Our liquid-handling customers use hand-held air-displacement pipettes of 1 to 10 mL and throw away the wetted end after each sample.
We need a disposable 10 mL pipette tip for them, packed loose in bags that we already buy.

1. Volume: about 2,000,000 a year.
2. Hold 10 mL, with at least 15 mm of air between the liquid and the pipette's nose.
3. Fit the pipette's cone. No standard covers it, so assume 15.0 mm across at the nose, widening by 0.07 mm per mm of length, and varying by 0.1 mm in diameter either way between pipettes.
4. Go on with a push of at most 30 N. Come off hands-free with at most 25 N from the pipette's ejector sleeve, which has a 19 mm bore, rests 30 mm from the nose and strokes 8 mm.
5. Hold a full charge of water for 20 s without a drip, and stay tight when the point is touched off against glass with 1 N sideways.
6. Draw 10 mL of water in about 3 s.
7. Reach the bottom of a 50 mL tube (115 mm deep, 27 mm mouth) while the part the user grips stays outside. Also reach 50 mm into a 15 mL tube of 14.5 mm bore.
8. Hang in a rack with 17.5 mm holes, and take the 30 N mounting push there.
9. At most 170 mm long and 5 g, since all of it becomes waste.
10. The liquid level must be visible. Nothing that touches the sample may contain dye, lubricant or glue.
11. Withstand water, ethanol and bleach, and 20 minutes in an autoclave at 121 °C, off the pipette.
12. Be easy to pick up and mount with gloves.

The maker is a laboratory-plastics firm with moulding, toolmaking, assembly and clean packing, and the usual outside suppliers of machined, extruded, rubber, film and printed parts.

**Design reasoning**

**What the tip has to carry**

The liquid loads are tiny. Ten millilitres standing about 100 mm high needs 1000 × 9.81 × 0.1, or about 1 kPa of suction, and the full tip weighs about 0.14 N. The loads that matter come from the hand: 30 N along the axis when mounting, and 1 N sideways at the point when touching off. So the difficult end is the one that meets the pipette. The rest is a thin, clear reservoir that has to be long, light and mouldable.

**A reservoir that leaves air above 10 mL**

The simplest shape is one straight cone from collar to point. I size it at the limits: 170 mm long, and as wide outside as the 17.5 mm rack hole. With a 0.65 mm wall, a collar of about 20 mm and the pipette's nose 26 mm inside the mouth, 10 mL comes to within about 7 mm of the nose. The brief wants 15 mm, so the straight cone is out.

I use a nearly cylindrical barrel followed by a shorter cone. The barrel is 16.8 mm across where it leaves the collar and narrows to 15.7 mm at 85 mm from the mouth. That taper is 0.5 degrees a side, enough to free it from the mould. A 65 mm cone then runs to a 4.2 mm end face, for a total length of 150 mm. Barrel and cone hold 11.3 + 4.4 = 15.7 mL. Ten millilitres stands 98 mm above the point, which leaves about 25 mm of air below the nose. The outside of the cone reaches 14.5 mm diameter 58 mm from the point, so it goes far enough into the 15 mL tube.

The orifice is 2.5 mm. At 10 mL in 3 s the water passes at 0.68 m/s and costs about 0.23 kPa (half density times speed squared). A 1.5 mm hole would cost 1.8 kPa, more than the liquid column itself, and would stretch the air cushion during the draw. At 2.5 mm, surface tension still keeps air out of a hanging charge. The bore closes to the orifice over the last 3 mm, so the wall there thickens to 0.85 mm. Below the liquid level the bore only narrows, with no ledge to hold back liquid.

**Sealing on a cone that varies**

A smooth socket matching the pipette's taper looks natural. But it would stretch some 20 mm of collar wall about 0.8 mm thick. Within a 30 N push that wall stretches by only about 0.015 mm on the diameter, less than I would trust a long moulded bore to be round. It would seal at whichever end happened to touch. A separate soft ring would seal well, but it adds a second material and an assembly step to two million parts.

I put the seal in one low bead inside the tip, 24 mm from the mouth. It stands 0.18 mm proud and measures 15.08 mm across its crest. The cone meets it 25.1 mm in, and a further 1.1 mm of travel stretches it by 0.08 mm, a strain of 0.5%. I estimate that 3.9 mm of wall stretches with it. At a modulus of 1300 MPa the total force on the cone is 2π × 1300 × 0.65 × 3.9 × 0.08 / 15.08 = 110 N. With friction of 0.2 and the cone's half-taper of 0.035, mounting takes 110 × 0.235 = 26 N and release 110 × 0.165 = 18 N.

A cone 0.1 mm off in diameter only seats 1.4 mm higher or lower. The bead sits beyond the ends of the ribs, on plain thin wall, where no rib can pull a sink mark into the seal.

A bead alone would let the tip pivot, so the end of the entry funnel becomes a guide about 5 mm from the mouth. After rounding, it clears the seated cone by just under 0.04 mm on the diameter. The throat clears it by about 0.1 mm, so the bead seals before either touches. The bead is 126 mm from the point and about 19 mm from the guide. One newton at the point therefore puts 126 / 19, about 6.6 N, on the guide and 7.6 N on the bead. The play lets the point move about 0.12 mm each way.

The mouth is 18.7 mm across, so it catches the 15 mm nose well off-centre. A fine step, 0.05 mm a side, separates the guide's taper from the throat's.

**A collar for fingers, rack and ejector**

The rack needs a shoulder wider than 17.5 mm. A solid collar that wide would be 2.1 mm thick at its end, three times the barrel wall, and would sink and cool slowly. A thin flange there would be an undercut on the outside and need slides in the mould. One at the mouth would draw freely, but would sink the collar into the rack, out of reach of fingers. Eighteen ribs along the axis avoid all this, and they give gloved fingers a grip. They are 1.3 mm wide at the rim and about 1.0 mm at their ends, where they reach 19.7 mm across. That leaves 1.1 mm of shoulder a side, or 0.75 mm if the tip hangs hard against one side of the hole. Centred and shared by all the ribs, 30 N gives 30 / (18 × 1.1 × 1.0) = 1.5 MPa.

Above the ribs a plain rim, 20.8 mm across and 4 mm high, stiffens the mouth. Its face runs from 18.7 to 20.8 mm, so a sleeve with a 19 mm bore bears on 0.9 mm a side.

**One material, one shot**

Polystyrene is clearer but softens below 121 °C. Natural medical polypropylene survives the autoclave, resists the listed liquids, shows the level through a thin wall and is elastic enough for the bead. It needs no dye or lubricant.

At this volume the tip is injection moulded. Eight cavities make 250,000 shots a year, about 1,000 hours at 15 s each. The flow path is 150 / 0.65, or 230 wall thicknesses, which is long and makes a thinner wall risky. A 0.85 mm wall would fill more easily but adds about 0.85 g and breaks the 5 g limit. I stay at 0.65 mm.

The cavity parts at the mouth's face, so no seam runs along the tip. Everything outside draws along the axis except two fine rings, at 42 and 85 mm, raised only 0.05 mm so that they slip out of their grooves. Two opposed gates on the rim's side load the long core evenly and keep gate marks away from seal and sample. Air leaves at the point, which fills last. The core's end seats in a bush there and centres the orifice.

The bead is the bore's only undercut. A stripper plate pushes on the mouth's face, and the warm bead stretches just over 2% to leave its groove. Warm polypropylene takes about 5%. The blended feet of the bead help it ride out.

There are no bought parts and nothing to assemble. The tip is moulded, stripped, degated and inspected for straightness, flash and orifice. After a day's shrinkage, samples are gauged and leak-tested, and the tips are counted into bags.

**Check against the brief**

1. Two million a year: met, with one eight-cavity mould.
2. 10 mL with 15 mm of air: met, about 25 mm, and about 24 mm on the thinnest cone.
3. Cone fit: met on the assumed sizes. Measure real pipettes before the core is ground.
4. Forces: 26 N on and 18 N off by calculation, to be tested because friction is assumed. There is no depth stop, so a 30 N push needs about 21 N to release. The sleeve moves the tip about 4 mm, or just under 3 mm on the widest cone, and the grip is gone after little more than 1 mm.
5. Drip and touch-off: to be tested. I estimate that the seal opens at about 7 N sideways at the point. Repeated pushes from alternate sides can walk the tip off, perhaps after 100 at 1 N, but after little more than 20 if it was mounted with only 10 N. The buyer has to say how many touches one tip must take; if it is near 20, tips must be mounted with more than 10 N, since a guide with less play could touch before the bead seals.
6. Draw in 3 s: low flow loss by calculation, to be tested on the pipette.
7. Reach: met, with 129.5 mm beyond the ribs and 58 mm into the 15 mL tube.
8. Rack: met for a straight push shared by the ribs, with at least 0.75 mm of shoulder a side. A tilted push that lands on one rib can give 30 / (0.75 × 1.0) = 40 MPa, and polypropylene yields at about 30 MPa. The ribs' ends must therefore be widened before release, then tested with a tilted push.
9. Size and mass: met, 150 mm and about 4.3 g.
10. Visible level and clean contact: met by the natural resin.
11. Liquids and autoclave: the material withstands them, off the pipette only. The fit after a cycle isn't shown, as heat can pull the thin collar out of round and the guide has little play. Gauge guide and bead after 20 minutes at 121 °C, and correct the core if they no longer fit. A hot tip left on the cone would relax its bead.
12. Gloved handling: to be tested with users.

The tightest size is the guide. If it moulds 0.1 mm too small, I estimate that the bead loses half its squeeze, so the guide and bead are the diameters to gauge.

design.py (build123d, millimetres) builds the pieces and their assembly, and ends with product, the parts list, where each made piece names the folder of its shop programs. Its other words: bodies: what moves as one, the first standing still; order: each copy with the way it comes from, and how far; yearly: how many are made in a year; spec: the ratings, loads, sizes and flows of such a product.

FILE: design.py
from math import pi, radians, tan

from build123d import *


# The tip stands on its mouth; heights are from the mouth's face.
LENGTH = 150
WALL = 0.65  # of barrel and cone

# Rim: the pipette's ejector pushes on its face
RIM_D, RIM_TOP_D, RIM_H = 20.8, 20.4, 4
MOUTH_D = 18.7
LEAD_IN_D, LEAD_IN_Z = 18.4, 3  # where the funnel begins

# Collar: it ends in a step, and the ends of its ribs are the shoulder that rests on a rack
COLLAR_D, COLLAR_H = 17.2, 20.5
FLARE_D, WAIST_D, WAIST_Z = 18.8, 17.7, 12  # between the ribs the wall flares from the waist down to the rim
RIBS, RIB_W, RIB_END_D = 18, 1.3, 19.7
RIB_DRAFT, RIB_ROOT_R, RIM_ROOT_R, BARREL_ROOT_R = 0.5, 0.2, 0.3, 0.15

# Barrel and cone
BARREL_D, DRAFT = 16.8, 0.5  # the least draft that frees the barrel, outside and in
CONE_Z, END_D = 85, 4.2
MARK_Z = 42  # a fine raised ring here, and one where the cone begins
MARK_H, MARK_R = 0.05, 0.15
ORIFICE_D, NOZZLE_L = 2.5, 3  # the bore closes to the orifice over this length
BLEND_R = 1.5  # at the bends of the bore and the feet of the bead

# Socket: the pipette's cone wedges in the bead alone, which seals before the guide or the throat can touch
TAPER, NOSE_D = 0.07, 15  # on the diameter; 10 mL cones follow no standard, and this one is assumed
BEAD_Z, BEAD_H, BEAD_R = 24, 0.18, 3  # the air seal, on the plain thin wall past the ribs' ends
PRESS = 0.08  # of the bead on the seated cone's diameter
GUIDE_Z, GUIDE_PLAY = 5, 0.03  # the funnel's end clears the seated cone's diameter and takes side pushes
STEP_Z = 13.5  # a fine step inside, between the guide's taper and the throat's
STEP = 0.05


def barrel_d(z):
    """The barrel's outside diameter at a height."""
    return BARREL_D - 2 * tan(radians(DRAFT)) * (z - COLLAR_H)


# Diameters that follow from draft, wall and fit; the tip holds over 15 mL beyond the collar
CONE_D = barrel_d(CONE_Z)
NOZZLE_D = END_D + (CONE_D - END_D) * NOZZLE_L / (LENGTH - CONE_Z) - 2 * WALL
THROAT_D = BARREL_D - 2 * WALL
STEP_D = THROAT_D + TAPER * (COLLAR_H - STEP_Z)
SEAL_D = barrel_d(BEAD_Z) - 2 * (WALL + BEAD_H)
GUIDE_D = SEAL_D + PRESS + TAPER * (BEAD_Z - GUIDE_Z) + GUIDE_PLAY


def half_section(*rings):
    """The face between the axis and a row of (diameter, height), to revolve."""
    Polygon((0, rings[0][1]), *[(d / 2, z) for d, z in rings], (0, rings[-1][1]), align=None)


def bore():
    """The room inside the tip: funnel, guide, socket, sealing bead, barrel, cone and orifice."""
    with BuildPart() as room:
        with BuildSketch(Plane.XZ) as profile:
            half_section((MOUTH_D, 0), (LEAD_IN_D, LEAD_IN_Z), (GUIDE_D, GUIDE_Z),
                         (STEP_D + 2 * STEP, STEP_Z - STEP), (STEP_D, STEP_Z), (THROAT_D, COLLAR_H),
                         (CONE_D - 2 * WALL, CONE_Z), (NOZZLE_D, LENGTH - NOZZLE_L), (ORIFICE_D, LENGTH))
            with Locations((SEAL_D / 2 + BEAD_R, BEAD_Z)):
                Circle(BEAD_R, mode=Mode.SUBTRACT)
            fillet([v for v in profile.vertices() if all(abs(v.Y - z) > 2 * STEP for z in (0, STEP_Z, LENGTH))], BLEND_R)
        revolve(axis=Axis.Z)
    return room.part


def make_tip():
    with BuildPart() as tip:
        # Collar: wall and ribs stand on an oversize rim, and are rounded at their roots
        with BuildSketch(Plane.XZ) as profile:
            half_section((2 * RIM_D, 0), (2 * RIM_D, RIM_H), (FLARE_D, RIM_H), (WAIST_D, WAIST_Z), (COLLAR_D, COLLAR_H))
            fillet(profile.vertices().sort_by_distance((FLARE_D / 2, RIM_H))[0], RIM_ROOT_R)
        revolve(axis=Axis.Z)
        with BuildSketch(Plane.XY.offset(RIM_H)):
            with PolarLocations(FLARE_D / 2, RIBS, start_angle=-90):
                Rectangle(RIM_D - THROAT_D, RIB_W)
        extrude(amount=COLLAR_H - RIM_H, taper=RIB_DRAFT)
        fillet(tip.edges(Select.NEW), RIB_ROOT_R)
        # Outside of the rim and crests of the ribs
        with BuildSketch(Plane.XZ):
            half_section((RIM_D, 0), (RIM_TOP_D, RIM_H), (RIB_END_D, COLLAR_H))
        revolve(axis=Axis.Z, mode=Mode.INTERSECT)
        # Barrel, cone and ring marks
        with BuildSketch(Plane.XZ):
            half_section((BARREL_D, COLLAR_H), (CONE_D, CONE_Z), (END_D, LENGTH))
            with Locations([(barrel_d(z) / 2 + MARK_H - MARK_R, z) for z in (MARK_Z, CONE_Z)]):
                Circle(MARK_R)
        revolve(axis=Axis.Z)
        fillet(tip.edges().filter_by(GeomType.CIRCLE).sort_by_distance((0, 0, COLLAR_H))[0], BARREL_ROOT_R)
        add(bore(), mode=Mode.SUBTRACT)
    return tip.part


if __name__ == "__main__":
    assembly = Compound(children=[
        Location((0, 0, 0)) * make_tip(),  # Tip-1
    ])

GRAMS = 4.3
WEIGHT = round(GRAMS * 0.00981, 3)
TOUCH = round(BEAD_Z + (SEAL_D - NOSE_D) / TAPER, 1)  # depth at which the cone meets the bead
WEDGE = round(PRESS / TAPER, 1)  # further travel, which stretches the bead
SEATED = round(TOUCH + WEDGE, 1)
MODULUS, FRICTION = 1300, 0.2  # polypropylene, dry on the pipette's cone
BAND = 3.9  # length of wall that stretches with the bead
HOOP = 2 * pi * MODULUS * WALL * BAND * PRESS / SEAL_D  # newtons of the bead on the cone, all round
PUSH_ON, PUSH_OFF = round(HOOP * (FRICTION + TAPER / 2)), round(HOOP * (FRICTION - TAPER / 2))
RACK_DROP = LENGTH - COLLAR_H
GRIP_AT = [0, -RIB_END_D / 2, (RIM_H + COLLAR_H) / 2]
SHOULDER_AT = [0, -(RIB_END_D + COLLAR_D) / 4, COLLAR_H]
EJECTOR_AT = [0, -(RIM_D + MOUTH_D) / 4, 0]

product = {
    "name": "10 mL pipette tip",
    "yearly": 2000000,
    "pieces": {"Tip": {"folder": "tip", "material": "PP medical", "finish": "clear"}},
    "bodies": {"tip": ["Tip-1"]},
    "order": [{"put": ["Tip-1"]}],
    "spec": {
        "size": [RIM_D, RIM_D, LENGTH],
        "grams": GRAMS,
        "mates": [],  # 10 mL sockets follow no standard
        "wetted": ["Tip-1"],
        "meets": ["water", "ethanol", "bleach", "autoclave"],
        "range_c": [-80, 121],  # 121 only for a 20 minute autoclave cycle, off the pipette
        "use": "held",
        "drop_mm": 1000,
        # Mounted hard from a rack: all the ribs share the push, given here at one
        "loads": [{"on": "Tip-1", "newtons": 30, "way": [0, 0, -1], "at": SHOULDER_AT}],
        # Liquid goes in and out by the orifice under 0.01 bar of suction; only air passes the mouth
        "flows": [{"of": "water", "bar": 0.01, "in": [0, 0, LENGTH - 1], "out": [0, 0, 1], "bore": ORIFICE_D}],
        "acts": [
            {"act": "lift", "mate": "pipette tip", "from": 0, "to": 50, "grip": "Tip-1", "at": GRIP_AT,
             "by": ["weight"], "curve": [[0, WEIGHT], [50, WEIGHT]], "source": "worked"},
            {"act": "tip into rack", "mate": "tip rack, 17.5 mm hole", "from": 0, "to": RACK_DROP, "grip": "Tip-1", "at": GRIP_AT,
             "by": ["weight"], "curve": [[0, -WEIGHT], [RACK_DROP, -WEIGHT]], "source": "worked"},
            {"act": "tip on", "mate": "10 mL pipette cone", "from": 0, "to": SEATED, "grip": "Tip-1", "at": GRIP_AT,
             "by": ["sealing bead stretched on the pipette's cone"],
             "curve": [[0, WEIGHT], [TOUCH, WEIGHT], [SEATED, PUSH_ON]], "source": "worked"},
            # The pipette's ejector sleeve pushes all round the rim's face; no hand grips the tip
            {"act": "tip eject", "mate": "10 mL pipette cone", "from": 0, "to": 4, "grip": "Tip-1", "at": EJECTOR_AT,
             "by": ["friction of the sealing bead on the pipette's cone"],
             "curve": [[0, 0], [0.05, PUSH_OFF], [WEDGE, 0], [4, -WEIGHT]], "source": "worked"},
        ],
    },
}
